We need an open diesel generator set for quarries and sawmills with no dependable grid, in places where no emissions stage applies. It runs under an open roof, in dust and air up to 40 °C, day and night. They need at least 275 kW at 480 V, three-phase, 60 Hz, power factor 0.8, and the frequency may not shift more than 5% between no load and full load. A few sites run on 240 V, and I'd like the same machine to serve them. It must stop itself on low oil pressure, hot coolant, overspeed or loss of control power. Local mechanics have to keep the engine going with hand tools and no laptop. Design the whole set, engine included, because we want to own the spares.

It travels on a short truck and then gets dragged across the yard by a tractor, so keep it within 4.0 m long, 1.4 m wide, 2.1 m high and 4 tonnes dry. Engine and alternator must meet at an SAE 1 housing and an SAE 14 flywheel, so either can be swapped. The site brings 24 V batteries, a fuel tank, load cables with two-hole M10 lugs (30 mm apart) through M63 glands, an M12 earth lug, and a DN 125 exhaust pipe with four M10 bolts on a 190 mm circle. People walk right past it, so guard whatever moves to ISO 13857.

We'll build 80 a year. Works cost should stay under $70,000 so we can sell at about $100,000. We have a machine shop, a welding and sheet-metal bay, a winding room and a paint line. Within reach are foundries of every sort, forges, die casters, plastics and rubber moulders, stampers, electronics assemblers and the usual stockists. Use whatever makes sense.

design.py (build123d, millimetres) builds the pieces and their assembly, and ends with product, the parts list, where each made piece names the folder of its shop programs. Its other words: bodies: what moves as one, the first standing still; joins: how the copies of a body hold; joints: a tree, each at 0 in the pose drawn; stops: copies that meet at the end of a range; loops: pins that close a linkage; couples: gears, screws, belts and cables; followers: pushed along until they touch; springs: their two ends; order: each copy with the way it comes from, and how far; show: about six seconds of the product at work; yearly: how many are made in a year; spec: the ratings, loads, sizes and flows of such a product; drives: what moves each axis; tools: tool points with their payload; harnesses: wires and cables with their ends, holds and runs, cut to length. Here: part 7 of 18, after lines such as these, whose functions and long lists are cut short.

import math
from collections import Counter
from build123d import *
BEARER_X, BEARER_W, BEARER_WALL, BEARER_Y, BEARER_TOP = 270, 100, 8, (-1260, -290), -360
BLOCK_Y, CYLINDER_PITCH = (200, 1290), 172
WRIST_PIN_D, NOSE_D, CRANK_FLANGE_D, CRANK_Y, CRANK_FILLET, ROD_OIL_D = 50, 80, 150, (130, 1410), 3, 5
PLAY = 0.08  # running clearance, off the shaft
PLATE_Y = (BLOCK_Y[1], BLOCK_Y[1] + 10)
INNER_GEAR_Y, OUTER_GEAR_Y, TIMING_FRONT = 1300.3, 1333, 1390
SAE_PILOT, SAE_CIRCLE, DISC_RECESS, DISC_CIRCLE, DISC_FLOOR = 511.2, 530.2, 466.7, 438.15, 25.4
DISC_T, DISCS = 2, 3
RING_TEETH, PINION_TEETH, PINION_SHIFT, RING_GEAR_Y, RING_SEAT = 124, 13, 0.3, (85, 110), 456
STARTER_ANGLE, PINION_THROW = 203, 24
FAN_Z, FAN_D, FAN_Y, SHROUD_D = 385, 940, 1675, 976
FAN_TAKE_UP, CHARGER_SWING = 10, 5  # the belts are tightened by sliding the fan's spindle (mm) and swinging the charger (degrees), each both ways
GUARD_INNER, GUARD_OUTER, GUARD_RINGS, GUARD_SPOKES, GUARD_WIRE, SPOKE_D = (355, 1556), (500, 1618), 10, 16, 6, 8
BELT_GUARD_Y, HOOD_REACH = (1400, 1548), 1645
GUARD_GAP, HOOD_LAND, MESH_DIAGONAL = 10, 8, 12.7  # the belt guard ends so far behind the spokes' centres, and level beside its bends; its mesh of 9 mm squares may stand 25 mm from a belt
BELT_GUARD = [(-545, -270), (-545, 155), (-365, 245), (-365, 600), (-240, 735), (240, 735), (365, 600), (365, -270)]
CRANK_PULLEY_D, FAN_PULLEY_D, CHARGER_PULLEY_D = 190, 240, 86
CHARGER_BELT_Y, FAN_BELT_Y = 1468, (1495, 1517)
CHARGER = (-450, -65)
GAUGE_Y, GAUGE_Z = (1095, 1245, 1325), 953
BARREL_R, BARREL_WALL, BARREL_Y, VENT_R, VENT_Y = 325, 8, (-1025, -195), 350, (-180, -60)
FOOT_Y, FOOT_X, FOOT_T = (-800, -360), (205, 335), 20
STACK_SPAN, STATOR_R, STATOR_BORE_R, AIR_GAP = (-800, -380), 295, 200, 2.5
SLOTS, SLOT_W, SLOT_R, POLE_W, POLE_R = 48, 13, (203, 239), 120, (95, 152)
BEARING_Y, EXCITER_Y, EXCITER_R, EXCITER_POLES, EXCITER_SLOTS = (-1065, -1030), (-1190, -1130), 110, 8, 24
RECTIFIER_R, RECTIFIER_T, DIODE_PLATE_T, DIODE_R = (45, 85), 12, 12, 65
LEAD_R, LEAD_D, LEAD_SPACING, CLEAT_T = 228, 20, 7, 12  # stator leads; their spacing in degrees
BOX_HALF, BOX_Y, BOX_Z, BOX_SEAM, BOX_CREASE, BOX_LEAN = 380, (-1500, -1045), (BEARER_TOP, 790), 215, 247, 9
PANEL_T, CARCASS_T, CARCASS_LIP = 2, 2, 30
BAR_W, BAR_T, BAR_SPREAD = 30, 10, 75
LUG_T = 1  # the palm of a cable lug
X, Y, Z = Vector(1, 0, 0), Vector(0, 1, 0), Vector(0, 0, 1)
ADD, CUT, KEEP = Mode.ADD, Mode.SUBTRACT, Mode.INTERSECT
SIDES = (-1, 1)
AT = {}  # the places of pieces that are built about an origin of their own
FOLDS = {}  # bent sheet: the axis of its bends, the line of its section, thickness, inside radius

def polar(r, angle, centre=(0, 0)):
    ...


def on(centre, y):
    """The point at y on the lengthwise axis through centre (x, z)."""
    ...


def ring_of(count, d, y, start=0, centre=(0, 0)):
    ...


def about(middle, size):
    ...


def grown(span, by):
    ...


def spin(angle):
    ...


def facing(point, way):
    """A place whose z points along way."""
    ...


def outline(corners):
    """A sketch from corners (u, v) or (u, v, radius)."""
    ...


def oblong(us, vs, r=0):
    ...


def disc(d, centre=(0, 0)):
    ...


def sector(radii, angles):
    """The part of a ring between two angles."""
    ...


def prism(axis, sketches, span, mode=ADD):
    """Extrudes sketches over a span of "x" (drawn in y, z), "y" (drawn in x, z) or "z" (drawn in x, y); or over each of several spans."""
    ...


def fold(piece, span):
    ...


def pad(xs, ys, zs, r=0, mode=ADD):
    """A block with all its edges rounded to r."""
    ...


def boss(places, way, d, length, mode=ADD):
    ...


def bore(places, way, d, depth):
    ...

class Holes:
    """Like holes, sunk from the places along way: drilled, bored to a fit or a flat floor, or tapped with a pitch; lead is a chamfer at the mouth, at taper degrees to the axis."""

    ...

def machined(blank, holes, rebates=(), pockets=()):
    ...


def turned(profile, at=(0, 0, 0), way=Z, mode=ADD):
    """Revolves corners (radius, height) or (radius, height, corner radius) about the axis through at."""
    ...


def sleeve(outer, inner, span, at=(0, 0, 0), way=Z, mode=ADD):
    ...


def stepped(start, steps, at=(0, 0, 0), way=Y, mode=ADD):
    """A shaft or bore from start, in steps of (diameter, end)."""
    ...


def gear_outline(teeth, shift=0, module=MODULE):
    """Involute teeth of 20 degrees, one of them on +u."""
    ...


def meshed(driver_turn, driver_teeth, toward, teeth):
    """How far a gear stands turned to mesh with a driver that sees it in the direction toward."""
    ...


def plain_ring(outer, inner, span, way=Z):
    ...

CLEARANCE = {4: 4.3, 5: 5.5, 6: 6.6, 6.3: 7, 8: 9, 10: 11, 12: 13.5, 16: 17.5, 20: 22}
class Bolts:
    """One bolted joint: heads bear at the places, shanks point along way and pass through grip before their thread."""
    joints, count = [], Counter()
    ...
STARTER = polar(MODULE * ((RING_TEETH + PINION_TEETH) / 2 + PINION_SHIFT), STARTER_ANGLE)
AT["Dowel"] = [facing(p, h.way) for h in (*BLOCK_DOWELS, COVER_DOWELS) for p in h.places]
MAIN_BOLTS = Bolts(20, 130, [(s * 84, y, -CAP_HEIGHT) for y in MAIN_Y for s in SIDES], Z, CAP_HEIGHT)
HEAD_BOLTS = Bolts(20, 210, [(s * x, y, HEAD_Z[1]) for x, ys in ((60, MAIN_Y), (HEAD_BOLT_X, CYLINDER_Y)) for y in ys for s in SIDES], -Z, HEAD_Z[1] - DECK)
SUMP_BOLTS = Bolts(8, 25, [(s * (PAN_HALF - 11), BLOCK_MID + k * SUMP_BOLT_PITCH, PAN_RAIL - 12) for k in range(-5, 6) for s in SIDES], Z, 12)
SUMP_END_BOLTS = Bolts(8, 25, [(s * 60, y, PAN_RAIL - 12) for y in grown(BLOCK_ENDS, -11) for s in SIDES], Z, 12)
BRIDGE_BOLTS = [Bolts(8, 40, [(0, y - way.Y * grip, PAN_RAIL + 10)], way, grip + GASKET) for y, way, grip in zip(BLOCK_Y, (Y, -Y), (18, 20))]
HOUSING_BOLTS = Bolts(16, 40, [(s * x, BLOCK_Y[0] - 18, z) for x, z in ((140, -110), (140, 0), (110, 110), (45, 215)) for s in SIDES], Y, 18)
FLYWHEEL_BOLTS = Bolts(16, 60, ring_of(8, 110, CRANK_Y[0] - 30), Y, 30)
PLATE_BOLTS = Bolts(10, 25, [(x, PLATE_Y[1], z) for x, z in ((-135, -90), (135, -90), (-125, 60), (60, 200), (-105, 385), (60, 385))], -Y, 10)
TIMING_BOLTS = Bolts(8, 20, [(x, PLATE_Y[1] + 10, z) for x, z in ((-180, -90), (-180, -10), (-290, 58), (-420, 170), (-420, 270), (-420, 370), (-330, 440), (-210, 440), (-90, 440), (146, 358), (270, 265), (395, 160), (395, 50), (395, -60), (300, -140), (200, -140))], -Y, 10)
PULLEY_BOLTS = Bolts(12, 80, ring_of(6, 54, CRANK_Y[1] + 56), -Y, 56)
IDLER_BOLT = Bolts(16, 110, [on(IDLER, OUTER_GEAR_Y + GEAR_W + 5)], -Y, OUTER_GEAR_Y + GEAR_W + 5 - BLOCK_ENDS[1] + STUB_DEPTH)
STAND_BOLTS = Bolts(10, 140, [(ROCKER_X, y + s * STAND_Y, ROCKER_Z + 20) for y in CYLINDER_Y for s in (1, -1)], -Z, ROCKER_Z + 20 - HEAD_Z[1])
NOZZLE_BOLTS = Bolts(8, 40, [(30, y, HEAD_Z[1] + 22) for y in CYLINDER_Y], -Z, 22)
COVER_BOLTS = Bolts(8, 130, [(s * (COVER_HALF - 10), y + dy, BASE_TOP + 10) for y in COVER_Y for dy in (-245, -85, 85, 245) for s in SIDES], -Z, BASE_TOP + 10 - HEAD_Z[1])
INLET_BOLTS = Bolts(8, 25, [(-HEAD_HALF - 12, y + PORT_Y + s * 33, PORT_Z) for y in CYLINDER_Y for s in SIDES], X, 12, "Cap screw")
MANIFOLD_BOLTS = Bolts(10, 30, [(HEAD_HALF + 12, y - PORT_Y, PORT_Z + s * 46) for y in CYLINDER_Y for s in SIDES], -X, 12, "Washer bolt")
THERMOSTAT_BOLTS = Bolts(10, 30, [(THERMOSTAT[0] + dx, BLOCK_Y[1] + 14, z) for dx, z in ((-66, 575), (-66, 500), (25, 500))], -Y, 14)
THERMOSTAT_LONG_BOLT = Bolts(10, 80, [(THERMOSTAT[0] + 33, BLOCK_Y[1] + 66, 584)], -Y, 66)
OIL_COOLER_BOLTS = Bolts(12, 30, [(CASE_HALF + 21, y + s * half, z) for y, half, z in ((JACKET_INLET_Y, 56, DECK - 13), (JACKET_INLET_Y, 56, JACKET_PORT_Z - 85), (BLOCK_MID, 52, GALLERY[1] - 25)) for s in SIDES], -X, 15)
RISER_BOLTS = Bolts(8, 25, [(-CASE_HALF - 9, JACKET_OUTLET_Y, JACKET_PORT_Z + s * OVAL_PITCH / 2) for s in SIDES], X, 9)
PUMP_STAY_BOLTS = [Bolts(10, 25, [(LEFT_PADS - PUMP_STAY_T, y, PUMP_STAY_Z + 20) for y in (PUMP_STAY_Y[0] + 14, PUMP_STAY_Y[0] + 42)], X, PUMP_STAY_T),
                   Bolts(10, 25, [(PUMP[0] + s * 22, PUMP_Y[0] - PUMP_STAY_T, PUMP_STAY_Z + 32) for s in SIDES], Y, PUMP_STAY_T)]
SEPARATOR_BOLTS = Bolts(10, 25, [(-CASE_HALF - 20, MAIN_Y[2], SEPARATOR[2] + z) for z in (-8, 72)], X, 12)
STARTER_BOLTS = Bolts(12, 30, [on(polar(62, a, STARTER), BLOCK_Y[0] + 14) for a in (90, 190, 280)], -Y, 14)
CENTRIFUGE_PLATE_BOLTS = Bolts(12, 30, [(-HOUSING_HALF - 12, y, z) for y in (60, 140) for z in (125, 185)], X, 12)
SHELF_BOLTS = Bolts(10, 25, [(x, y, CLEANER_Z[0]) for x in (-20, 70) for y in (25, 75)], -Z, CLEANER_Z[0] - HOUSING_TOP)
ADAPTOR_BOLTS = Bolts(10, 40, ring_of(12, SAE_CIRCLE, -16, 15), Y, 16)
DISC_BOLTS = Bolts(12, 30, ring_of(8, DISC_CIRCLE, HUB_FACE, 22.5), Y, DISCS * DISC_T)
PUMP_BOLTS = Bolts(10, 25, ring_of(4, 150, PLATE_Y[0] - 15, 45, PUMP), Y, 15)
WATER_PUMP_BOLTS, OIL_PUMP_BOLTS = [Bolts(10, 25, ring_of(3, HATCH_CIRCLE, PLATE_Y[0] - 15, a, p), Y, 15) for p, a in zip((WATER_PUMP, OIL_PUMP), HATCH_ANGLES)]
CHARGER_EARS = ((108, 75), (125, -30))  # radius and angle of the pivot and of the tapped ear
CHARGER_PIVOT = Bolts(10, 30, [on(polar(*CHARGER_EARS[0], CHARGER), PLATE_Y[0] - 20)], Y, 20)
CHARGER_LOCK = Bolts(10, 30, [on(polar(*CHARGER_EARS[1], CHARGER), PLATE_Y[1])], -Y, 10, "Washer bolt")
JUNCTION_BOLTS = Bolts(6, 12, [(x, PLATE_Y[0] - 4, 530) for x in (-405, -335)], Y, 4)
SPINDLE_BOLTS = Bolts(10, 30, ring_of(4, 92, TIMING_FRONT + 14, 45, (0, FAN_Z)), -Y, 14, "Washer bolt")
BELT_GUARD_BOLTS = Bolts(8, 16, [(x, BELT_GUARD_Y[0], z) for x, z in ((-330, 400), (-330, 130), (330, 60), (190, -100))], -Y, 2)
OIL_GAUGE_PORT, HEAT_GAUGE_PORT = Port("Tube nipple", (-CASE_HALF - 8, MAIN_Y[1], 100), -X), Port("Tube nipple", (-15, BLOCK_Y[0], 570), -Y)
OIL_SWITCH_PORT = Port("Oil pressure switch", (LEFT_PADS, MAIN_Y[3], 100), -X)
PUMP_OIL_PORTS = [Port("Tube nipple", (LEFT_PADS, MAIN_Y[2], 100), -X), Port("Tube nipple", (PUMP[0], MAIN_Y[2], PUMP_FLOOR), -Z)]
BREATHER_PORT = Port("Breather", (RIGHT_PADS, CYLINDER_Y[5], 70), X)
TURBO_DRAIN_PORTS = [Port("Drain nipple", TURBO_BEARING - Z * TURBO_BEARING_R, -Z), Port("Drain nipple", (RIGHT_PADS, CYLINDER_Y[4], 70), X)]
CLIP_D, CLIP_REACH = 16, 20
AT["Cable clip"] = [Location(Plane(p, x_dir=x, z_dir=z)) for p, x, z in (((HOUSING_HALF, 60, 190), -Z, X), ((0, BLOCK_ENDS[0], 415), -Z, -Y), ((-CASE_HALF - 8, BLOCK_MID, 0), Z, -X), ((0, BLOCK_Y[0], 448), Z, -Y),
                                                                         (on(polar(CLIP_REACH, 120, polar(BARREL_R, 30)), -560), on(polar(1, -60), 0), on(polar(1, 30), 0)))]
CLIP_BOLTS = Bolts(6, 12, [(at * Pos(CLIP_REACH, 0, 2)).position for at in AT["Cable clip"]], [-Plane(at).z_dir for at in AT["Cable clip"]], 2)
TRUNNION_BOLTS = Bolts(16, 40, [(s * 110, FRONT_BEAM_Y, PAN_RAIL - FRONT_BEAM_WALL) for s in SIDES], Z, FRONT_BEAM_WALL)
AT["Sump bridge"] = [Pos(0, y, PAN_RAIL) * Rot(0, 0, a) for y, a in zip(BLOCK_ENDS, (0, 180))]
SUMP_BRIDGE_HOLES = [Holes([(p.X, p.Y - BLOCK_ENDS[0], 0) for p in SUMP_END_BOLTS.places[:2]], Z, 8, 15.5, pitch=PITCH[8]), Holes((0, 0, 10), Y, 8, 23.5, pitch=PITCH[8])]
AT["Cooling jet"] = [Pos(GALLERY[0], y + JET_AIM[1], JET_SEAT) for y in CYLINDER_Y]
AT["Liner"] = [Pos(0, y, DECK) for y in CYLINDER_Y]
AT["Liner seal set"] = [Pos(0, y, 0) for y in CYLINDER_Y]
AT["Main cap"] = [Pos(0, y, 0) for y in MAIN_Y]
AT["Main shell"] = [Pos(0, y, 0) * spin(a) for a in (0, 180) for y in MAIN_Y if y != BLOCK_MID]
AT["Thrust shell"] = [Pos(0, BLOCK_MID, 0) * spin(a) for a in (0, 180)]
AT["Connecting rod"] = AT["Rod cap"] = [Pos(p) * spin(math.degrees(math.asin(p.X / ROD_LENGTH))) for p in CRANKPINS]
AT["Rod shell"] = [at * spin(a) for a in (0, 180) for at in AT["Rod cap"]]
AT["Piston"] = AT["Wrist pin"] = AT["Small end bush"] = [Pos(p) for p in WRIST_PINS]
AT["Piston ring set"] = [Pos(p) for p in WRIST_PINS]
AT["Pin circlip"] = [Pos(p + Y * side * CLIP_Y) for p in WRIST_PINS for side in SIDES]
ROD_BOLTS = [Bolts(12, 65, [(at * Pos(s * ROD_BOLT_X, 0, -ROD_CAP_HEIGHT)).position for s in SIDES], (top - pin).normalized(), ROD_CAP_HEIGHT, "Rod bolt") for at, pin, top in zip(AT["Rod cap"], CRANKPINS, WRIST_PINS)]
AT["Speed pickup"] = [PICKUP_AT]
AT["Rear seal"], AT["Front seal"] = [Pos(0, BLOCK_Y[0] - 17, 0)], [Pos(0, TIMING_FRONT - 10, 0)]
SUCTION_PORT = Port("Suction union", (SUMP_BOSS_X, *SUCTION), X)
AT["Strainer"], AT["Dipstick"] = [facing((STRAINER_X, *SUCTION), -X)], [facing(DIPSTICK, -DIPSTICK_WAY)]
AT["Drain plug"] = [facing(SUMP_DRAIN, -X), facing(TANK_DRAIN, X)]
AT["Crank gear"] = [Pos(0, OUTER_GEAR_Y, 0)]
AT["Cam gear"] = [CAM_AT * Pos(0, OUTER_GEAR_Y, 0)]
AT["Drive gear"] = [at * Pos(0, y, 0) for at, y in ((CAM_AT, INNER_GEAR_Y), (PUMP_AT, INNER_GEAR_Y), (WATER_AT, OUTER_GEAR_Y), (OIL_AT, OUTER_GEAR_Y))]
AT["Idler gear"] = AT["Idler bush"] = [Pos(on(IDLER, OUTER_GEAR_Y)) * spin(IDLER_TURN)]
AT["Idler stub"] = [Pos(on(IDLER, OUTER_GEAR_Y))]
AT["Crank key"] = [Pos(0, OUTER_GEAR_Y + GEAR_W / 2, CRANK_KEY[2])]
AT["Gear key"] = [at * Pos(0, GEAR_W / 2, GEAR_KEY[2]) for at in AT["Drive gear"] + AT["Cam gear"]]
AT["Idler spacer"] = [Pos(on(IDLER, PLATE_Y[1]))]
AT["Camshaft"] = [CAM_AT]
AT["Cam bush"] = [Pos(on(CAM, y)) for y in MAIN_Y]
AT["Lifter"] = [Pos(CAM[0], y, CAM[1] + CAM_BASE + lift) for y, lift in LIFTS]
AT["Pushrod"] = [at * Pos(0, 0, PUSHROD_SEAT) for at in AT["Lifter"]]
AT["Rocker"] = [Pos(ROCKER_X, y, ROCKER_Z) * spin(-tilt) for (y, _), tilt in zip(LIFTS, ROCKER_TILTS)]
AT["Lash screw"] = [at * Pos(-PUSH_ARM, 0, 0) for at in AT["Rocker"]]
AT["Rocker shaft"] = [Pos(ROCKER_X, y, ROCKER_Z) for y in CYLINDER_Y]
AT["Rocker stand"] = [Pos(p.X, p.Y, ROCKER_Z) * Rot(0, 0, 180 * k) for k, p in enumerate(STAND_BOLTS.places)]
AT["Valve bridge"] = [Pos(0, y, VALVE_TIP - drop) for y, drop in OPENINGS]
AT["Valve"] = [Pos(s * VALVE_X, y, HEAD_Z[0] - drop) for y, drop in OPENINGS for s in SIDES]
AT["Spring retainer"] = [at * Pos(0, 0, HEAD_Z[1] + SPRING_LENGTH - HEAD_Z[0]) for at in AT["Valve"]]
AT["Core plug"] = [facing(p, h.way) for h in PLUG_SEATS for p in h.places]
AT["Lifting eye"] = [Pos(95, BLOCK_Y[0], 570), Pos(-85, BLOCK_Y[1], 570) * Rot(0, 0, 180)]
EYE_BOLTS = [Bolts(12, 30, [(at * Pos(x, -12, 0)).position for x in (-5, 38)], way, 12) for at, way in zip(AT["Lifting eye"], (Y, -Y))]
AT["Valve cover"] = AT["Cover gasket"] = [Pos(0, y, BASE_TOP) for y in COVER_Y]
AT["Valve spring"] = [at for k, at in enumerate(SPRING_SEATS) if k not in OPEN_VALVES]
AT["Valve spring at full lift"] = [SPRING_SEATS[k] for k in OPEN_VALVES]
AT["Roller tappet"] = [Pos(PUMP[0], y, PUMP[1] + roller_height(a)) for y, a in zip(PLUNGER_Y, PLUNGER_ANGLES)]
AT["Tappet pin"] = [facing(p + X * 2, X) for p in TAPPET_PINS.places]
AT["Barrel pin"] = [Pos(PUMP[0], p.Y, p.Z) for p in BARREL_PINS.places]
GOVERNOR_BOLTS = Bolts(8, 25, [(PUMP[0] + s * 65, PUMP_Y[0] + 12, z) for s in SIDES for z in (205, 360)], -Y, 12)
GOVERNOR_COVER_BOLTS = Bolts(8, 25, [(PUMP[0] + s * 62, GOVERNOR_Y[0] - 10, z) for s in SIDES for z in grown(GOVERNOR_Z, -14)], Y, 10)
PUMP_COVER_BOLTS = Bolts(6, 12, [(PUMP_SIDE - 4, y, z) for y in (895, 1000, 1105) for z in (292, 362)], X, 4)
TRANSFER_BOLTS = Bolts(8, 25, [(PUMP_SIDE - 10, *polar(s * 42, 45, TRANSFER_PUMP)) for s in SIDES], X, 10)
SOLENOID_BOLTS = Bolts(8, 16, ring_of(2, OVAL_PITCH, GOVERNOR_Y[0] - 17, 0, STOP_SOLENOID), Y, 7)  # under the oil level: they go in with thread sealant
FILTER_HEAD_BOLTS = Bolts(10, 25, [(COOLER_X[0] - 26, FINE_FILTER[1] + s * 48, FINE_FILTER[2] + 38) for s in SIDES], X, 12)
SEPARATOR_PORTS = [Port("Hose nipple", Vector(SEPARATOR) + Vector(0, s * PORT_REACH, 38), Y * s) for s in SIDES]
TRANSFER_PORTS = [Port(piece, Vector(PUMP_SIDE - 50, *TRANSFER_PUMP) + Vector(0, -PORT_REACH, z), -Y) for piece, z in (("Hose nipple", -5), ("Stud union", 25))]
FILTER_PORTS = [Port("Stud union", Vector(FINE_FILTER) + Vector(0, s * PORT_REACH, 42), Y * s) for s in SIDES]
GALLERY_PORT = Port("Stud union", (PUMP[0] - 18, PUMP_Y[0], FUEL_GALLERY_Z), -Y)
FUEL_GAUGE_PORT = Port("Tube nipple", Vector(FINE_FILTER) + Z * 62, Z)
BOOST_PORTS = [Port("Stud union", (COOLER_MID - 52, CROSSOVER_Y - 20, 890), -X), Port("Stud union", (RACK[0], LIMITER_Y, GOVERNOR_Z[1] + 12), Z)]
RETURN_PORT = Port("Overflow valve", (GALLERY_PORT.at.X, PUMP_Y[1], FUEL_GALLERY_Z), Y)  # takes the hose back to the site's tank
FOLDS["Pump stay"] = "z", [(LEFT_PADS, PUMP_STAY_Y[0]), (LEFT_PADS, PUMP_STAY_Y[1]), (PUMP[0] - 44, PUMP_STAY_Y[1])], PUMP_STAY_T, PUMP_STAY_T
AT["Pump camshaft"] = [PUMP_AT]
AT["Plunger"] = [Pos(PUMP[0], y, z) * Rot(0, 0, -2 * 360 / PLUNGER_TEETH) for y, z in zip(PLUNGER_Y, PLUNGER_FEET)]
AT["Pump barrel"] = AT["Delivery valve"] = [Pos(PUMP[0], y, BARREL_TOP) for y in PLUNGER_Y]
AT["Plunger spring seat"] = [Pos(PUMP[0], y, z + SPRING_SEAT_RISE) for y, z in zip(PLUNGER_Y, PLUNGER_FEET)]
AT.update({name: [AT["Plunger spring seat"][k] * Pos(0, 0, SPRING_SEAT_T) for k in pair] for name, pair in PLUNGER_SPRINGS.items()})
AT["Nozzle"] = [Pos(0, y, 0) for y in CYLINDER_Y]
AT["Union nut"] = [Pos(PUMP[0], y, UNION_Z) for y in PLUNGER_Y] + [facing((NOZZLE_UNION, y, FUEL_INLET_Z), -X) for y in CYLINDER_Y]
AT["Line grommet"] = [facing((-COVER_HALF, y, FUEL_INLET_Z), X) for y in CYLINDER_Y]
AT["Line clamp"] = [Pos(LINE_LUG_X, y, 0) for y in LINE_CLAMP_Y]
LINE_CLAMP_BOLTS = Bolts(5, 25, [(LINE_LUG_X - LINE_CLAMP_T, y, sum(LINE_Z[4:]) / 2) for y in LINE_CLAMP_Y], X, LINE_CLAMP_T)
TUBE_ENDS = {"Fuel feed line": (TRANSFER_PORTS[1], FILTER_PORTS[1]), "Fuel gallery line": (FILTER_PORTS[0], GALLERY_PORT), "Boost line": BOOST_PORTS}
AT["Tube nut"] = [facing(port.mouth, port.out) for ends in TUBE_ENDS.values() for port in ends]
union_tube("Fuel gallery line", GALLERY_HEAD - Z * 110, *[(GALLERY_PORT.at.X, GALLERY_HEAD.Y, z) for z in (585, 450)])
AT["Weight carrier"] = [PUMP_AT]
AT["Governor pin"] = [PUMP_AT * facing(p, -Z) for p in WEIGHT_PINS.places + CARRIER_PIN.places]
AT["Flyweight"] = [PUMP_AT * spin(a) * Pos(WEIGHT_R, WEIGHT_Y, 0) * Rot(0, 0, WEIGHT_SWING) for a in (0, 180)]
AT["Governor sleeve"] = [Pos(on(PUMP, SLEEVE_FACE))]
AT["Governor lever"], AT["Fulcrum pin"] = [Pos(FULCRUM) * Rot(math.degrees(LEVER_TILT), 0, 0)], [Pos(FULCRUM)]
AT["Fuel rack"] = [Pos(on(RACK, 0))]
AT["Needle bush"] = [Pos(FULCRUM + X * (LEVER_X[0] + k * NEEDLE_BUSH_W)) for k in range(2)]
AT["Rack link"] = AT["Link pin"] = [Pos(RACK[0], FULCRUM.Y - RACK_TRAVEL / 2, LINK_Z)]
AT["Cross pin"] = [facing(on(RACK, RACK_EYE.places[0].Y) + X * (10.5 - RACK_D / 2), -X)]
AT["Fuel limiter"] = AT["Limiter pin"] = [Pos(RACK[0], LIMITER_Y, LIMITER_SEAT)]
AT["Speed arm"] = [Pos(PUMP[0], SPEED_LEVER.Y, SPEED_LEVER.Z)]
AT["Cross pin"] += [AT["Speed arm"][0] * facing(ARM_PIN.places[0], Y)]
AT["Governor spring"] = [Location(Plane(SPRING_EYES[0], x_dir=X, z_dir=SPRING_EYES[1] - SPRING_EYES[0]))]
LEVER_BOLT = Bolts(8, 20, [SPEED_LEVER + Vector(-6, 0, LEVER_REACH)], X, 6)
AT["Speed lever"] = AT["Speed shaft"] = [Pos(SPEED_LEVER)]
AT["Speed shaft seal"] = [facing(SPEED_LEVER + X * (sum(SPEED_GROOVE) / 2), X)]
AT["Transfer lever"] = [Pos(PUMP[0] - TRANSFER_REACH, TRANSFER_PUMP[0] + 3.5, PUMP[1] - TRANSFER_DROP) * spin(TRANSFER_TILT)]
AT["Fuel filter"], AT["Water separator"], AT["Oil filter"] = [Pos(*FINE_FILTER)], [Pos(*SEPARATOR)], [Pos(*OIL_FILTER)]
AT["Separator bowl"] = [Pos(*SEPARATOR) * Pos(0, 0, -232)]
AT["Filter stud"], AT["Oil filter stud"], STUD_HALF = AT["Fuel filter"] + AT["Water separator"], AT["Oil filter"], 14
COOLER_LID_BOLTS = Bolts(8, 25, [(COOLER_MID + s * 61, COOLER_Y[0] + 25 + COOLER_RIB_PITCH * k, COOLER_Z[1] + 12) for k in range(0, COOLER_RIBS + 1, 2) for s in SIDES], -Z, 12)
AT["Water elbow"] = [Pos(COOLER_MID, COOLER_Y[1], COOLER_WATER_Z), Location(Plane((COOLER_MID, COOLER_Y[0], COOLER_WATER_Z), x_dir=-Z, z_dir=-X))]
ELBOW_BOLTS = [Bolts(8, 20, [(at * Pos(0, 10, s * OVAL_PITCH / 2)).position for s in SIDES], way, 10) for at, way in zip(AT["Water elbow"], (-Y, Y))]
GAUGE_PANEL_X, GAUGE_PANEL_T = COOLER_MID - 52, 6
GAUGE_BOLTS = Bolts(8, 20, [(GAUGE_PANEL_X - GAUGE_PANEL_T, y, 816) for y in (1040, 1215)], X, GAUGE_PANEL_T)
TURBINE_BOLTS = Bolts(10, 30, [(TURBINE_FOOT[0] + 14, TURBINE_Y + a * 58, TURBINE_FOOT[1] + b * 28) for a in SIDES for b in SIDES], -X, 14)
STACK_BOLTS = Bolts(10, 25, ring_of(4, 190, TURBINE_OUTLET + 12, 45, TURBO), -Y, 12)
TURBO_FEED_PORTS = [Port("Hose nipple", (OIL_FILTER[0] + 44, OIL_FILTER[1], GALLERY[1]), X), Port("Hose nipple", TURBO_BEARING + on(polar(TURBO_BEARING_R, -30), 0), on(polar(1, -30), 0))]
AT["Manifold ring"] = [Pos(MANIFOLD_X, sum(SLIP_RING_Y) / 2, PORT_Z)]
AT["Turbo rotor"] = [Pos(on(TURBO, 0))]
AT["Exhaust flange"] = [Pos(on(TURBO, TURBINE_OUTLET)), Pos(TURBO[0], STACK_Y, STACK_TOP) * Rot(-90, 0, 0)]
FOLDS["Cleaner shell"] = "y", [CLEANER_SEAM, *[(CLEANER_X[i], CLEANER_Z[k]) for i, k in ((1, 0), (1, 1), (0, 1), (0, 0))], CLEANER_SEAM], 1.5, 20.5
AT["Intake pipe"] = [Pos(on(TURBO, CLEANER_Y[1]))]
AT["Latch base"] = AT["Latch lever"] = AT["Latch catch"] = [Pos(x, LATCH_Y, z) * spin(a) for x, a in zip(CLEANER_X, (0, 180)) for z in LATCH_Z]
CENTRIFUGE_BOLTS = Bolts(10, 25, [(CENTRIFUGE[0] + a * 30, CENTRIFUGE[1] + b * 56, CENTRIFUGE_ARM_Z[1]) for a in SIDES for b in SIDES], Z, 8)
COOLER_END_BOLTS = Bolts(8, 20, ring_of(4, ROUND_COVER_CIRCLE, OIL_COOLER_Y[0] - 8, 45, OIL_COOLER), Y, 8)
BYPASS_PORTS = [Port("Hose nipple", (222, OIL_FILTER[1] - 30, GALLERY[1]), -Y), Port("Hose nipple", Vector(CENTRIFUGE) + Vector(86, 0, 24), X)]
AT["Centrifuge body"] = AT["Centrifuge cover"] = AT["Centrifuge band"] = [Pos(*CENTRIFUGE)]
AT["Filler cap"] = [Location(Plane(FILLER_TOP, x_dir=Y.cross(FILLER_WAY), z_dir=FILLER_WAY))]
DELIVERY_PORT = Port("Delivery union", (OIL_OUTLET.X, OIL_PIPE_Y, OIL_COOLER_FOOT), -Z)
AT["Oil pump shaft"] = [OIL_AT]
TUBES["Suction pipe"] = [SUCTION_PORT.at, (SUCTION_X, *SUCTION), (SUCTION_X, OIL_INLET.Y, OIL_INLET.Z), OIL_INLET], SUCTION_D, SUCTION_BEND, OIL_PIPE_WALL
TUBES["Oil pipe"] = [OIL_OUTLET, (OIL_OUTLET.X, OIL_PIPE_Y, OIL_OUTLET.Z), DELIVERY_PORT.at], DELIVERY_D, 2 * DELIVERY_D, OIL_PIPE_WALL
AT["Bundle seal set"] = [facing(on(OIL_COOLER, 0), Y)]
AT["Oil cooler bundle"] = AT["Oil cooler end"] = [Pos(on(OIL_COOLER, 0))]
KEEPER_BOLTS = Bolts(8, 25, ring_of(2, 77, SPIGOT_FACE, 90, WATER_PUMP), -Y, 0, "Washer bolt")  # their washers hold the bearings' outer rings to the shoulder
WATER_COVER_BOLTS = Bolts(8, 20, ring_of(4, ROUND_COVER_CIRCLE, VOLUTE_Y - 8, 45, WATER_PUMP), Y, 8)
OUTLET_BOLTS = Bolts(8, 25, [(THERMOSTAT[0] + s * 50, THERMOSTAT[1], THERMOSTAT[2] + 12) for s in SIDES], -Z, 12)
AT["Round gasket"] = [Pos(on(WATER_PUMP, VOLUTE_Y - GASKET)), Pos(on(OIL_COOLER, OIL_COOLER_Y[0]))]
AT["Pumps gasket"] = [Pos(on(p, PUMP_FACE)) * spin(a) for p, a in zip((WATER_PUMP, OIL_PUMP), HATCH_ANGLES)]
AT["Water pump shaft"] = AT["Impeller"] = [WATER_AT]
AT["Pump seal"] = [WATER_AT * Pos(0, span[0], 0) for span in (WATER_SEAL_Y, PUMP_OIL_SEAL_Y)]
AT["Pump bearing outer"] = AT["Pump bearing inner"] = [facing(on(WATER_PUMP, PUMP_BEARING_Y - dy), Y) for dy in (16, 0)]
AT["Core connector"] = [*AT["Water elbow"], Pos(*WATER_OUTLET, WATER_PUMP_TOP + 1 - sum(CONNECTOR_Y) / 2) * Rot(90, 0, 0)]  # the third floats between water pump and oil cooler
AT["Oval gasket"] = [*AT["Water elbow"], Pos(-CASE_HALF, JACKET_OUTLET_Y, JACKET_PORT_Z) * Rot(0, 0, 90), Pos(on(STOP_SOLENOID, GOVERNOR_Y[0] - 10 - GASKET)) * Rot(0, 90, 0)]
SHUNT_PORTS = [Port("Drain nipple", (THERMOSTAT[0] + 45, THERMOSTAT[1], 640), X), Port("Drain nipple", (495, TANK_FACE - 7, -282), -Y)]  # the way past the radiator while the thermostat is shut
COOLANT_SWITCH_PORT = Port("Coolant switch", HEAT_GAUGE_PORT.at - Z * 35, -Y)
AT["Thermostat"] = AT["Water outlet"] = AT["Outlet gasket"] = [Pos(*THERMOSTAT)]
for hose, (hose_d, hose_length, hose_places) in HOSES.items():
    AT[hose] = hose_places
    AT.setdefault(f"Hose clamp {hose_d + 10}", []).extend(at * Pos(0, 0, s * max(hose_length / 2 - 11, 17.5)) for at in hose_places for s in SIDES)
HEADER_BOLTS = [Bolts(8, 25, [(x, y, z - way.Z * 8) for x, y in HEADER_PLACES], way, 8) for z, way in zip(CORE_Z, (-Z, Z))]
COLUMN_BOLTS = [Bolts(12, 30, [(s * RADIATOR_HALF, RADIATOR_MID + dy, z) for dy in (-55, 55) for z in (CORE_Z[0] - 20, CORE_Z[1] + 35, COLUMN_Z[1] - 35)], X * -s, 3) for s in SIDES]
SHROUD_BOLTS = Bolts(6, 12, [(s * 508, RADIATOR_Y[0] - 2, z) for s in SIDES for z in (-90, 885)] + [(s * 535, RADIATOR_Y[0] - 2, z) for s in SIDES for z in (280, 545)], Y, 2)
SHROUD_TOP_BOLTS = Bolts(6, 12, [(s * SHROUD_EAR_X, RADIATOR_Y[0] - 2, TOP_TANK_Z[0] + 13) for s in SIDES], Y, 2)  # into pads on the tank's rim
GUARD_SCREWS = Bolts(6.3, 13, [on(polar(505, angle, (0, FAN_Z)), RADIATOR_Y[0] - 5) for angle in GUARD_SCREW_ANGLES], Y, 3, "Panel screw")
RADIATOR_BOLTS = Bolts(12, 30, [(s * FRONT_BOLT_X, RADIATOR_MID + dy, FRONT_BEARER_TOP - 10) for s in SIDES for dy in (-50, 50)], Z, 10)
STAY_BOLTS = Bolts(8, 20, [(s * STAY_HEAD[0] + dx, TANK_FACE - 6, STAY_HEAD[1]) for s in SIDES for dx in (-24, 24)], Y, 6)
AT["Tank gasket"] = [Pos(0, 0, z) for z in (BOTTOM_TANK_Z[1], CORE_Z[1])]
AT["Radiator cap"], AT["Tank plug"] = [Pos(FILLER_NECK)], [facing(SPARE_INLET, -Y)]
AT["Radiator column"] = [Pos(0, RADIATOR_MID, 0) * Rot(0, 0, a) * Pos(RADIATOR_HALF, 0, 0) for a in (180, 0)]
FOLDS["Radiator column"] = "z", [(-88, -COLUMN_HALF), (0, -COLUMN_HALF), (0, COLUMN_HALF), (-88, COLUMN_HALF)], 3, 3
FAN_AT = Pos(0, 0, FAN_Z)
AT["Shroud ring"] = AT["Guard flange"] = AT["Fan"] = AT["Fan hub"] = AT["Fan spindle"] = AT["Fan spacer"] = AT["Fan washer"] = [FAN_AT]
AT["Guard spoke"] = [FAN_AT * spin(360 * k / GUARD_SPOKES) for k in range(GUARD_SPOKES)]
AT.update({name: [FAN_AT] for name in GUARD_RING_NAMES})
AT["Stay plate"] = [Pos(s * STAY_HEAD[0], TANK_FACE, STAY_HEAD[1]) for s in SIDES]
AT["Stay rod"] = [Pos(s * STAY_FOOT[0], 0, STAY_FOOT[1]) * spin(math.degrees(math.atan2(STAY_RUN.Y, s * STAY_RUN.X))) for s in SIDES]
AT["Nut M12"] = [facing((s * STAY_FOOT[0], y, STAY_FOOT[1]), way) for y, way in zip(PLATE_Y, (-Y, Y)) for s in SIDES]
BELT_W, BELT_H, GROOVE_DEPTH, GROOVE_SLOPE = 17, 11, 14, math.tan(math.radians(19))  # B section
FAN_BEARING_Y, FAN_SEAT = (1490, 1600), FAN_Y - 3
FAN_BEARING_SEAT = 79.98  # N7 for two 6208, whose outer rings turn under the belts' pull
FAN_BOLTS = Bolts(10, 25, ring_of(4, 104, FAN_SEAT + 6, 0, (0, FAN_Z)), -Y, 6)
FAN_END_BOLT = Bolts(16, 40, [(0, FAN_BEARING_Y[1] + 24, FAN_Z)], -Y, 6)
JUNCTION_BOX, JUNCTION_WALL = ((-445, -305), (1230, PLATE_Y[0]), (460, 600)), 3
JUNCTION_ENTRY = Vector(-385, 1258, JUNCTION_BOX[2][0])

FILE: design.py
JUNCTION_SCREWS = Bolts(5, 25, [(x, JUNCTION_BOX[1][0] - 3, z) for x in grown(JUNCTION_BOX[0], -18) for z in grown(JUNCTION_BOX[2], -18)], Y, 3)


def vee(d, y, depth):
    return [(d / 2, y - BELT_W / 2), (d / 2, y + BELT_W / 2), (d / 2 - depth, y + BELT_W / 2 - depth * GROOVE_SLOPE), (d / 2 - depth, y - BELT_W / 2 + depth * GROOVE_SLOPE)]


def grooves(d, places):
    for y in places:
        turned(vee(d, y, GROOVE_DEPTH), way=Y, mode=CUT)


def make_belt(d, centre):
    """A V-belt round the crank pulley and a pulley of diameter d."""
    toward, lean = math.degrees(math.atan2(centre[1], centre[0])), math.degrees(math.acos((CRANK_PULLEY_D - d) / 2 / math.hypot(*centre)))
    near = [on(polar(CRANK_PULLEY_D / 2, toward + a), 0) for a in (lean, 180, -lean)]
    far = [on(polar(d / 2, toward + a, centre), 0) for a in (-lean, 0, lean)]
    loop = Wire([Edge.make_three_point_arc(*near), Edge.make_line(near[2], far[0]), Edge.make_three_point_arc(*far), Edge.make_line(far[2], near[0])])
    with BuildPart() as belt:
        sweep(spin(toward + lean) * outline(vee(CRANK_PULLEY_D, 0, BELT_H)).face(), loop)
    return belt.part


AT["Fan belt"], AT["Charger belt"] = [Pos(0, y, 0) for y in FAN_BELT_Y], [Pos(0, CHARGER_BELT_Y, 0)]


DAMPER_BORE = 34


def make_damper():  # its collar is centred on the crank's nose, and its bore centres the pulley
    y, r, nose = CRANK_Y[1], DAMPER_BORE / 2, NOSE_D / 2 + 0.015
    with BuildPart() as damper:
        turned([(r, y), (nose, y), (nose, y - 6), (48, y - 6), (48, y), (165, y, 4), (165, y + 40, 4), (75, y + 40), (65, y + 10), (r, y + 10)], way=Y)
        PULLEY_BOLTS.clear()
    return damper.part


def crank_pulley_blank():
    with BuildPart() as pulley:
        stepped(CRANK_Y[1] + 3, [(DAMPER_BORE - 0.03, CRANK_Y[1] + 10), (100, CHARGER_BELT_Y - 13), (CRANK_PULLEY_D, FAN_BELT_Y[1] + 13)])
        stepped(CRANK_Y[1], [(24, PULLEY_BOLTS.places[0].Y), (136, FAN_BELT_Y[1] + 13)], mode=CUT)
        grooves(CRANK_PULLEY_D, (CHARGER_BELT_Y, *FAN_BELT_Y))
    return pulley.part


def make_crank_pulley():
    return machined(crank_pulley_blank(), PULLEY_BOLTS.cleared())


SPINDLE_FLANGE_D = 130
SPINDLE_STEPS = [(SPINDLE_FLANGE_D, TIMING_FRONT + 14), (50, FAN_BEARING_Y[0]), (40, FAN_BEARING_Y[1] + 17.5)]


def spindle_slots():
    wide = CLEARANCE[SPINDLE_BOLTS.d]
    return [oblong(about(p.X, wide), about(p.Z - FAN_Z, wide + 2 * FAN_TAKE_UP), wide / 2) for p in SPINDLE_BOLTS.places]

def make_fan_spindle():
    with BuildPart() as spindle:
        stepped(TIMING_FRONT, SPINDLE_STEPS)
        prism("y", spindle_slots(), (TIMING_FRONT, SPINDLE_STEPS[0][1]), CUT)
        FAN_END_BOLT.tap(FAN_AT)
    return spindle.part


FAN_RIM_Y, FAN_WEB = grown(FAN_BELT_Y, 13), FAN_BELT_Y[0] + 4


def fan_hub_casting(stock=0):
    back, front = FAN_RIM_Y
    rim = [(FAN_PULLEY_D / 2 + 1.5 * stock, back - stock), (FAN_PULLEY_D / 2 + stock, front + stock), (97 + stock / 10, front + stock), (94, FAN_WEB, 5)]
    with BuildPart() as hub:
        turned([(0, back - stock), *rim, (66, FAN_WEB, 5), (62 - stock / 40, FAN_SEAT + stock), (0, FAN_SEAT + stock)], way=Y)
    return hub.part


def fan_hub_blank():
    with BuildPart() as hub:
        add(fan_hub_casting())
        stepped(FAN_RIM_Y[0], [(FAN_BEARING_SEAT, FAN_BEARING_Y[0] + 18), (72, FAN_BEARING_Y[1]), (FAN_BEARING_SEAT, FAN_SEAT)], mode=CUT)
        grooves(FAN_PULLEY_D, FAN_BELT_Y)
    return hub.part


def make_fan_hub():
    return machined(fan_hub_blank(), FAN_BOLTS.tapped(FAN_AT))


AT["Fan bearing outer"] = AT["Fan bearing inner"] = [facing((0, y, FAN_Z), Y) for y in FAN_BEARING_Y]


def make_fan_spacer():
    return plain_ring(50, 41, (FAN_BEARING_Y[0] + 18, FAN_BEARING_Y[1]), Y)


def make_fan():
    blade = Rot(-62, 0, 0) * Pos(0, 0, -1.5) * Solid.extrude(outline([(120, -30), (200, -85, 30), (FAN_D / 2 - 4, -75, 30), (FAN_D / 2 - 4, 75, 30), (200, 85, 30), (120, 30)]).face(), Z * 3)
    with BuildPart() as fan:
        sleeve(320, 40, (FAN_SEAT, FAN_SEAT + 6), way=Y)
        sleeve(FAN_BEARING_SEAT - 0.05, 70, (FAN_SEAT - 5, FAN_SEAT), way=Y)  # its pilot in the hub's bore
        add([Pos(0, FAN_Y, 0) * spin(45 * k) * blade for k in range(8)])
        FAN_BOLTS.clear(FAN_AT)
    return fan.part


def make_belt_guard_screen():
    left, knee = BELT_GUARD[1]
    mesh = [(left + 22 + 12 * i, 12 * j) for i in range(14) for j in range(-14, 20) if (i + j) % 2 == 0 and 12 * j < knee - 8 + 6 * i]
    holes = [p for p in mesh if math.dist(p, CHARGER) > 64]
    with BuildPart() as screen:
        prism("y", outline([(*c, 4) for c in BELT_GUARD]), (BELT_GUARD_Y[0] - 2, BELT_GUARD_Y[0]))
        prism("y", [disc(100), oblong(about(0, SPINDLE_FLANGE_D + 4), about(FAN_Z, SPINDLE_FLANGE_D + 4 + 2 * FAN_TAKE_UP), SPINDLE_FLANGE_D / 2), disc(100, CHARGER)] + [outline([polar(MESH_DIAGONAL / 2, 90 * k, p) for k in range(4)]) for p in holes], (BELT_GUARD_Y[0] - 2, BELT_GUARD_Y[0]), CUT)
        BELT_GUARD_BOLTS.clear()
    return screen.part


DOOR_X, DOOR_Z, DOOR_T, DOOR_SILL = BELT_GUARD[-1][0], (BELT_GUARD[-1][1] + 5, 590), 3, -165
DOOR_SCREWS = Bolts(6.3, 13, [(DOOR_X + DOOR_T, sum(BELT_GUARD_Y) / 2, z - 15) for z in (DOOR_SILL, DOOR_Z[1])], -X, DOOR_T, "Panel screw")
FOLDS["Belt guard hood"] = "y", [(DOOR_X, DOOR_Z[1] - 30), *BELT_GUARD[-2::-1]], 2, 2
FOLDS["Belt guard floor"] = "y", [(BELT_GUARD[0][0] + 2, BELT_GUARD[0][1]), BELT_GUARD[-1], (DOOR_X, DOOR_SILL)], 2, 2


def guard_edge(start, end, land=0, steps=6):
    """The front edge of a wall from start to end (x, z), as (run, y). It follows the fan guard's cone, so that no hand passes between the two."""
    slope, length = (GUARD_OUTER[1] - GUARD_INNER[1]) / (GUARD_OUTER[0] - GUARD_INNER[0]), math.dist(start, end)
    radii = [(Vector(start) + (Vector(end) - Vector(start)) * (k / steps) - Vector(0, FAN_Z)).length for k in range(steps + 1)]
    fronts = [GUARD_INNER[1] + (r - GUARD_INNER[0]) * slope - GUARD_GAP for r in radii]
    return [(land + (length - 2 * land) * k / steps, min(max(y, BELT_GUARD_Y[1]), HOOD_REACH)) for k, y in enumerate(fronts)]


def make_belt_guard_hood():  # its wing over the charger's belt reaches forward beside the fan guard
    corners, past = FOLDS["Belt guard hood"][1][:-1], HOOD_LAND / 2
    with BuildPart() as hood:
        fold("Belt guard hood", (BELT_GUARD_Y[0], HOOD_REACH))
        for start, end in zip(corners, corners[1:]):
            edge, run = guard_edge(start, end, HOOD_LAND), on(end, 0) - on(start, 0)
            trim = outline([(-past, HOOD_REACH + 1), (-past, edge[0][1]), *edge, (run.length + past, edge[-1][1]), (run.length + past, HOOD_REACH + 1)])
            extrude(Plane(on(start, 0), run, run.cross(Y)) * trim.face(), past + 1, both=True, mode=CUT)
        DOOR_SCREWS.tap()
    return hood.part


def make_belt_guard_floor():
    with BuildPart() as floor:
        fold("Belt guard floor", (BELT_GUARD_Y[0], HOOD_REACH))
        DOOR_SCREWS.tap()
    return floor.part


def make_belt_guard_door():  # comes off to tighten or change the belts; its foot shuts the gap under the fan guard
    back, (low, top), knee = BELT_GUARD_Y[0], DOOR_Z, 25
    front = [(y, knee + run) for run, y in guard_edge((DOOR_X, knee), (DOOR_X, top))]
    with BuildPart() as door:
        prism("x", outline([(*c, 5) for c in ((back, low), (HOOD_REACH, low), (HOOD_REACH, knee), *front, (back, top))]), (DOOR_X, DOOR_X + DOOR_T))
        DOOR_SCREWS.clear()
    return door.part


CHARGER_STUDS = [Vector(0, 1150, s * 28) for s in SIDES]
AT["Charger front"] = AT["Charger back"] = AT["Charger rotor"] = [Pos(on(CHARGER, 0))]


def make_charger_front():
    with BuildPart() as front:
        turned([(0, 1240), (85, 1240), (85, 1375, 14), (45, 1392), (0, 1392)], way=Y)
        prism("y", [Rot(0, 0, a) * oblong((60, r + 16), (-16, 16), 15) for r, a in CHARGER_EARS], (PLATE_Y[0] - 20, PLATE_Y[0]))
        prism("y", [Rot(0, 0, 20 * k) * oblong((78, 90), (-5, 5)) for k in range(18)], (1315, 1355), CUT)
        stepped(1349.9, [(40, 1370.1), (22, 1392)], mode=CUT)
        CHARGER_PIVOT.clear(AT["Charger front"][0])
        CHARGER_LOCK.tap(AT["Charger front"][0])
    return front.part


def make_charger_back():
    with BuildPart() as back:
        turned([(0, 1150), (60, 1150, 8), (62, 1170), (84, 1172, 10), (84, 1240), (0, 1240)], way=Y)
        boss(CHARGER_STUDS, -Y, 6, 14)
    return back.part


def make_charger_rotor():
    with BuildPart() as rotor:
        stepped(1350, [(39, 1370), (22 - PLAY, CHARGER_BELT_Y - 13), (CHARGER_PULLEY_D, CHARGER_BELT_Y + 13)])
        grooves(CHARGER_PULLEY_D, [CHARGER_BELT_Y])
    return rotor.part


PINION_Y, SOLENOID_OFFSET, SOLENOID_END = RING_GEAR_Y[1] + 2, (-42, 84), 570
STARTER_STUDS = {"plus": (on(SOLENOID_OFFSET, SOLENOID_END + 8) - X * 18, Y, 12), "pull": (on(SOLENOID_OFFSET, SOLENOID_END + 8) + X * 22, Y, 5), "minus": (Vector(-66, 530, 0), -X, 12)}
AT["Starter"] = AT["Starter shaft"] = [Pos(on(STARTER, 0))]
AT["Starter pinion"] = [Pos(on(STARTER, PINION_Y)) * spin(meshed(0, RING_TEETH, STARTER_ANGLE, PINION_TEETH))]


def make_starter():
    face = BLOCK_Y[0]
    with BuildPart() as starter:
        turned([(0, 150), (45.9, 150), (45.9, face), (48, face), (48, 300), (62.5, 320), (62.5, 345), (60, 345), (60, 690), (62.5, 690), (62.5, 760, 14), (24, 760), (24, 775, 4), (0, 775)], way=Y)
        prism("y", disc(152) & oblong((-80, 56), (-80, 80)), (face, face + 14))
        turned([(0, 315), (34, 315, 12), (38, 355), (50, 357, 6), (50, SOLENOID_END - 30, 6), (42, SOLENOID_END - 30), (42, SOLENOID_END, 6), (0, SOLENOID_END)], on(SOLENOID_OFFSET, 0), Y)
        for place, way, d in STARTER_STUDS.values():
            stepped(-10, [(d + 12, 0), (d, 18)], place, way)
        stepped(150, [(22, 169.9), (40, 190.1)], mode=CUT)
        STARTER_BOLTS.clear(AT["Starter"][0])
    return starter.part


def make_starter_shaft():
    with BuildPart() as shaft:
        stepped(PINION_Y - PINION_THROW - 6, [(30, PINION_Y - PINION_THROW), (22 - PLAY, PINION_Y + 26), (30, 149), (22 - PLAY, 170), (39, 190)])
    return shaft.part


def make_starter_pinion():
    with BuildPart() as pinion:
        prism("y", gear_outline(PINION_TEETH, PINION_SHIFT), (0, 26))
        bore((0, 0, 0), Y, 22, 26)
    return pinion.part


def make_junction_box():
    xs, ys, zs = JUNCTION_BOX
    with BuildPart() as box:
        prism("y", oblong(xs, zs, 34), ys)
        prism("y", oblong(grown(xs, -JUNCTION_WALL), grown(zs, -JUNCTION_WALL), 34 - JUNCTION_WALL) - [disc(24, (p.X, p.Z)) for p in JUNCTION_SCREWS.places], (ys[0], ys[1] - JUNCTION_WALL), CUT)
        bore(JUNCTION_ENTRY, Z, 32.3, JUNCTION_WALL)
        JUNCTION_BOLTS.clear()
        JUNCTION_SCREWS.tap()
    return box.part


def make_junction_lid():
    xs, ys, zs = JUNCTION_BOX
    with BuildPart() as lid:
        prism("y", oblong(xs, zs, 34), (ys[0] - 3, ys[0]))
        JUNCTION_SCREWS.clear()
    return lid.part


AT["Start relay"], AT["Control breaker"] = [[Pos(p.X, JUNCTION_BOX[1][1] - JUNCTION_WALL, p.Z)] for p in JUNCTION_BOLTS.places]
RELAY_SIZE, CONTROL_BREAKER_SIZE, BRACKET_REACH = (28, 28, 25), (32, 20, 20), 10


def bracketed(size):
    """A potted case over the bolt that holds its bracket; its leads come out below."""
    wide, deep, high = size
    with BuildPart() as unit:
        pad(about(0, wide), (-deep, 0), (BRACKET_REACH, BRACKET_REACH + high), 2)
        prism("y", oblong((-8, 8), (-8, BRACKET_REACH + 8), 4) - disc(CLEARANCE[6]), (JUNCTION_WALL - JUNCTION_BOLTS.grip, 0))
    return unit.part


def make_cable_clip():
    with BuildPart() as clip:
        prism("y", disc(CLIP_D + 3.5, (0, CLIP_D / 2 + 2)) + oblong((0, CLIP_REACH + 8), (0, 2)) - disc(CLIP_D, (0, CLIP_D / 2 + 2.1)), (-7.5, 7.5))
        bore((CLIP_REACH, 0, 0), Z, CLEARANCE[6], 2)
    return clip.part


def make_gauge_panel():
    with BuildPart() as panel:
        shape = oblong((1015, 1370), about(GAUGE_Z, 74), 8) + [oblong(about(p.Y, 44), (p.Z - 12, GAUGE_Z), 5) for p in GAUGE_BOLTS.places]
        prism("x", shape - [disc(52, (y, GAUGE_Z)) for y in GAUGE_Y], (GAUGE_PANEL_X - GAUGE_PANEL_T, GAUGE_PANEL_X))
        GAUGE_BOLTS.clear()
    return panel.part


AT["Gauge"] = AT["Gauge nut"] = [facing((GAUGE_PANEL_X - GAUGE_PANEL_T, y, GAUGE_Z), -X) for y in GAUGE_Y]


def make_gauge():
    with BuildPart() as gauge:
        turned([(0, -45), (26, -45), (26, 0), (31, 0), (30, 8, 3), (24, 8), (24, 3), (0, 3)])
    return gauge.part


# ======================================================================== Alternator

HUB_BACK, SHAFT_END, SHAFT_D, CORE_SEAT_D, ARMATURE_SEAT_D = -110, -1235, 100, 120, 60
HUB_BOLTS = Bolts(16, 40, ring_of(8, 180, DISC_FLOOR), -Y, DISCS * DISC_T)
BLOWER_BOLTS = Bolts(10, 30, ring_of(4, 128, HUB_BACK - 10, 45), Y, 10)
FRAME_BOLTS = Bolts(10, 30, [p for s in SIDES for p in ring_of(6, 676, BARREL_Y[1] - 15, 4 * s)], Y, 15)
BRACKET_CIRCLE, WALL_FACE, EARTH_ANGLE, STRAP_Y = 596, BOX_Y[1] - CARCASS_T, 45, BARREL_Y[0] + 45

BRACKET_BOLTS = Bolts(12, 50, ring_of(4, BRACKET_CIRCLE, BOX_Y[1], 22.5), Y, BARREL_Y[0] - BOX_Y[1])
WALL_BOLTS = Bolts(8, 16, ring_of(4, BRACKET_CIRCLE, WALL_FACE), Y, CARCASS_T)
BOND_BOLT = Bolts(10, 25, ring_of(1, BRACKET_CIRCLE, WALL_FACE - BAR_T, EARTH_ANGLE), Y, BAR_T + CARCASS_T)
STRAP_BOLTS = [Bolts(10, 25, [(x + LUG_T, STRAP_Y, z)], -X, LUG_T) for x, z in ((BARREL_R, 0), (BEARER_X + BEARER_W / 2, BEARER_TOP - 60))]
CLEAT_BOLTS = Bolts(8, 25, [on(polar(LEAD_R, a), BOX_Y[1] - CLEAT_T) for a in (45, 135)], Y, CLEAT_T, "Washer bolt")
EXCITER_BOLTS = Bolts(10, 80, ring_of(4, 318, EXCITER_Y[0], 45), Y, EXCITER_Y[1] - EXCITER_Y[0])
RECTIFIER_BOLTS = Bolts(8, 25, ring_of(3, 36, SHAFT_END - RECTIFIER_T), Y, RECTIFIER_T)
VENT_ANGLES = [half + a for half in (90, 270) for a in (3, 60, 120, 177)]
VENT_SCREWS = Bolts(6, 12, [on(polar(VENT_R, a), sum(VENT_Y) / 2) for a in VENT_ANGLES], [on(polar(-1, a), 0) for a in VENT_ANGLES], 2)
FOOT_BOLTS = Bolts(20, 55, [(s * (BEARER_X + 15), y, BEARER_TOP + FOOT_T) for s in SIDES for y in grown(FOOT_Y, -65)], -Z, FOOT_T + BEARER_WALL)
BARREL_BORE, END_RING_BORE, STATOR_SEAT = 2 * (BARREL_R - BARREL_WALL), 568, 2 * STATOR_R - 0.09
REGISTER = Holes((0, BARREL_Y[1], 0), -Y, BARREL_BORE + 3, 10, bored=True)  # centres the adaptor's spigot
BARREL_FLANGE_Y, END_RING_Y, STATOR_RING_Y = (BARREL_Y[1] - 15, BARREL_Y[1]), (BARREL_Y[0], BARREL_Y[0] + 20), (-10, 10)


def barrel_blank():
    return plain_ring(2 * BARREL_R, BARREL_BORE, BARREL_Y, Y)


def barrel_holes():
    return CLIP_BOLTS.tapped() + STRAP_BOLTS[0].tapped()


def make_barrel():
    return machined(barrel_blank(), [REGISTER, *barrel_holes()])


def make_barrel_flange():
    with BuildPart() as flange:
        sleeve(2 * VENT_R, 2 * BARREL_R, BARREL_FLANGE_Y, way=Y)
        FRAME_BOLTS.clear()
    return flange.part


def make_barrel_end_ring():
    with BuildPart() as ring:
        sleeve(BARREL_BORE, END_RING_BORE, END_RING_Y, way=Y)
        BRACKET_BOLTS.tap()
    return ring.part


AT["Stator ring"] = [Pos(0, y, 0) for y in grown(STACK_SPAN, -20)]


def make_stator_ring(seat=STATOR_SEAT):  # bored after welding; 0.026 m2 stays open for the air between its ten lugs
    with BuildPart() as ring:
        prism("y", disc(BARREL_BORE) - disc(seat), STATOR_RING_Y)
        prism("y", [sector((STATOR_R + 6, BARREL_R), about(a, 30.5)) for a in range(0, 360, 36)], STATOR_RING_Y, CUT)
    return ring.part


def make_air_baffle():  # clamped in the barrel's register, it makes the fan draw through the stator
    floor = BARREL_Y[1] - REGISTER.depth
    return plain_ring(REGISTER.d - 0.6, 2 * STATOR_BORE_R + 4, (floor, floor + 2), Y)


FOOT_MID, FOOT_TOP, FOOT_WEB = sum(FOOT_Y) / 2, BEARER_TOP + FOOT_T, (238, 250)
AT["Foot plate"] = AT["Foot web"] = [Pos(0, FOOT_MID, 0) * Rot(0, 0, a) for a in (180, 0)]
AT["Foot gusset"] = [at * Pos(0, y - FOOT_MID, 0) for at in AT["Foot plate"] for y in grown(FOOT_Y, -7.5)]


def make_foot_plate():
    with BuildPart() as plate:
        prism("z", oblong(FOOT_X, about(0, FOOT_Y[1] - FOOT_Y[0]), 4), (BEARER_TOP, FOOT_TOP))
        FOOT_BOLTS.clear(AT["Foot plate"][1])
    return plate.part


def make_foot_web():
    with BuildPart() as web:
        pad(FOOT_WEB, about(0, FOOT_Y[1] - FOOT_Y[0] - 30), (FOOT_TOP, -math.sqrt(BARREL_R ** 2 - FOOT_WEB[0] ** 2)))
    return web.part


def make_foot_gusset():
    with BuildPart() as gusset:
        prism("y", outline([(FOOT_X[0] + 4, FOOT_TOP), (FOOT_X[1] - 4, FOOT_TOP), (292, -178), (180, -178)]) - disc(2 * BARREL_R), (-7.5, 7.5))
    return gusset.part


ADAPTOR_REBATES = [((SAE_PILOT / 2 - 0.05, 292), (0, 6)), ((REGISTER.d / 2 - 0.05, VENT_R), (BARREL_Y[1] - 8, BARREL_Y[1]))]  # radii and span of what is cut away round each spigot


def adaptor_casting():
    back, r = BARREL_Y[1], VENT_R
    with BuildPart() as adaptor:
        turned([(244, 6), (292, 6), (292, -12), (r, VENT_Y[1] + 10), (r, VENT_Y[1]), (r - 2, VENT_Y[1]), (r - 2, VENT_Y[0]), (r, VENT_Y[0]), (r, back - 8), (304, back - 8), (304, back + 14), (r - 14, back + 22),
                (r - 14, VENT_Y[1] + 4, 8), (282, -16), (244, -16)], way=Y)
        prism("y", [outline([polar(310, a + 6), polar(420, a + 6), polar(420, a + 54), polar(310, a + 54)]) for a in range(30, 390, 60)], grown(VENT_Y, -10), CUT)
    return adaptor.part


def adaptor_holes():
    return ADAPTOR_BOLTS.cleared() + FRAME_BOLTS.tapped() + VENT_SCREWS.tapped()


def make_adaptor():  # SAE 1 spigot and bolt circle
    return machined(adaptor_casting(), adaptor_holes(), ADAPTOR_REBATES)


AT["Vent band"] = [spin(90), spin(270)]
BAND_T, BAND_Y, BAND_ARC, VENT_SLOT, VENT_SLOT_ANGLES = 2, grown(VENT_Y, -0.5), 179.6, (6, 96), [a for a in range(8, 174, 2) if 4 < a % 60 < 56]


def make_vent_band():
    width, length = VENT_SLOT
    slot = Solid.make_box(20, length, width, Plane((VENT_R - 10, (sum(VENT_Y) - length) / 2, -width / 2)))
    with BuildPart() as band:
        revolve(spin(90 + BAND_ARC / 2) * oblong((VENT_R - BAND_T, VENT_R), BAND_Y).face(), Axis.Y, BAND_ARC)
        add([spin(a) * slot for a in VENT_SLOT_ANGLES], mode=CUT)
        VENT_SCREWS.clear(AT["Vent band"][0])
    return band.part


def slots(count, radii, width):
    return [Rot(0, 0, 360 * k / count) * oblong(radii, about(0, width)) for k in range(count)]


def make_stator_core(d=2 * STATOR_R):
    with BuildPart() as core:
        sleeve(d, 2 * STATOR_BORE_R, STACK_SPAN, way=Y)
        prism("y", slots(SLOTS, SLOT_R, SLOT_W), STACK_SPAN, CUT)
        prism("y", slots(SLOTS, (STATOR_BORE_R - 1, SLOT_R[0]), 4), STACK_SPAN, CUT)
    return core.part
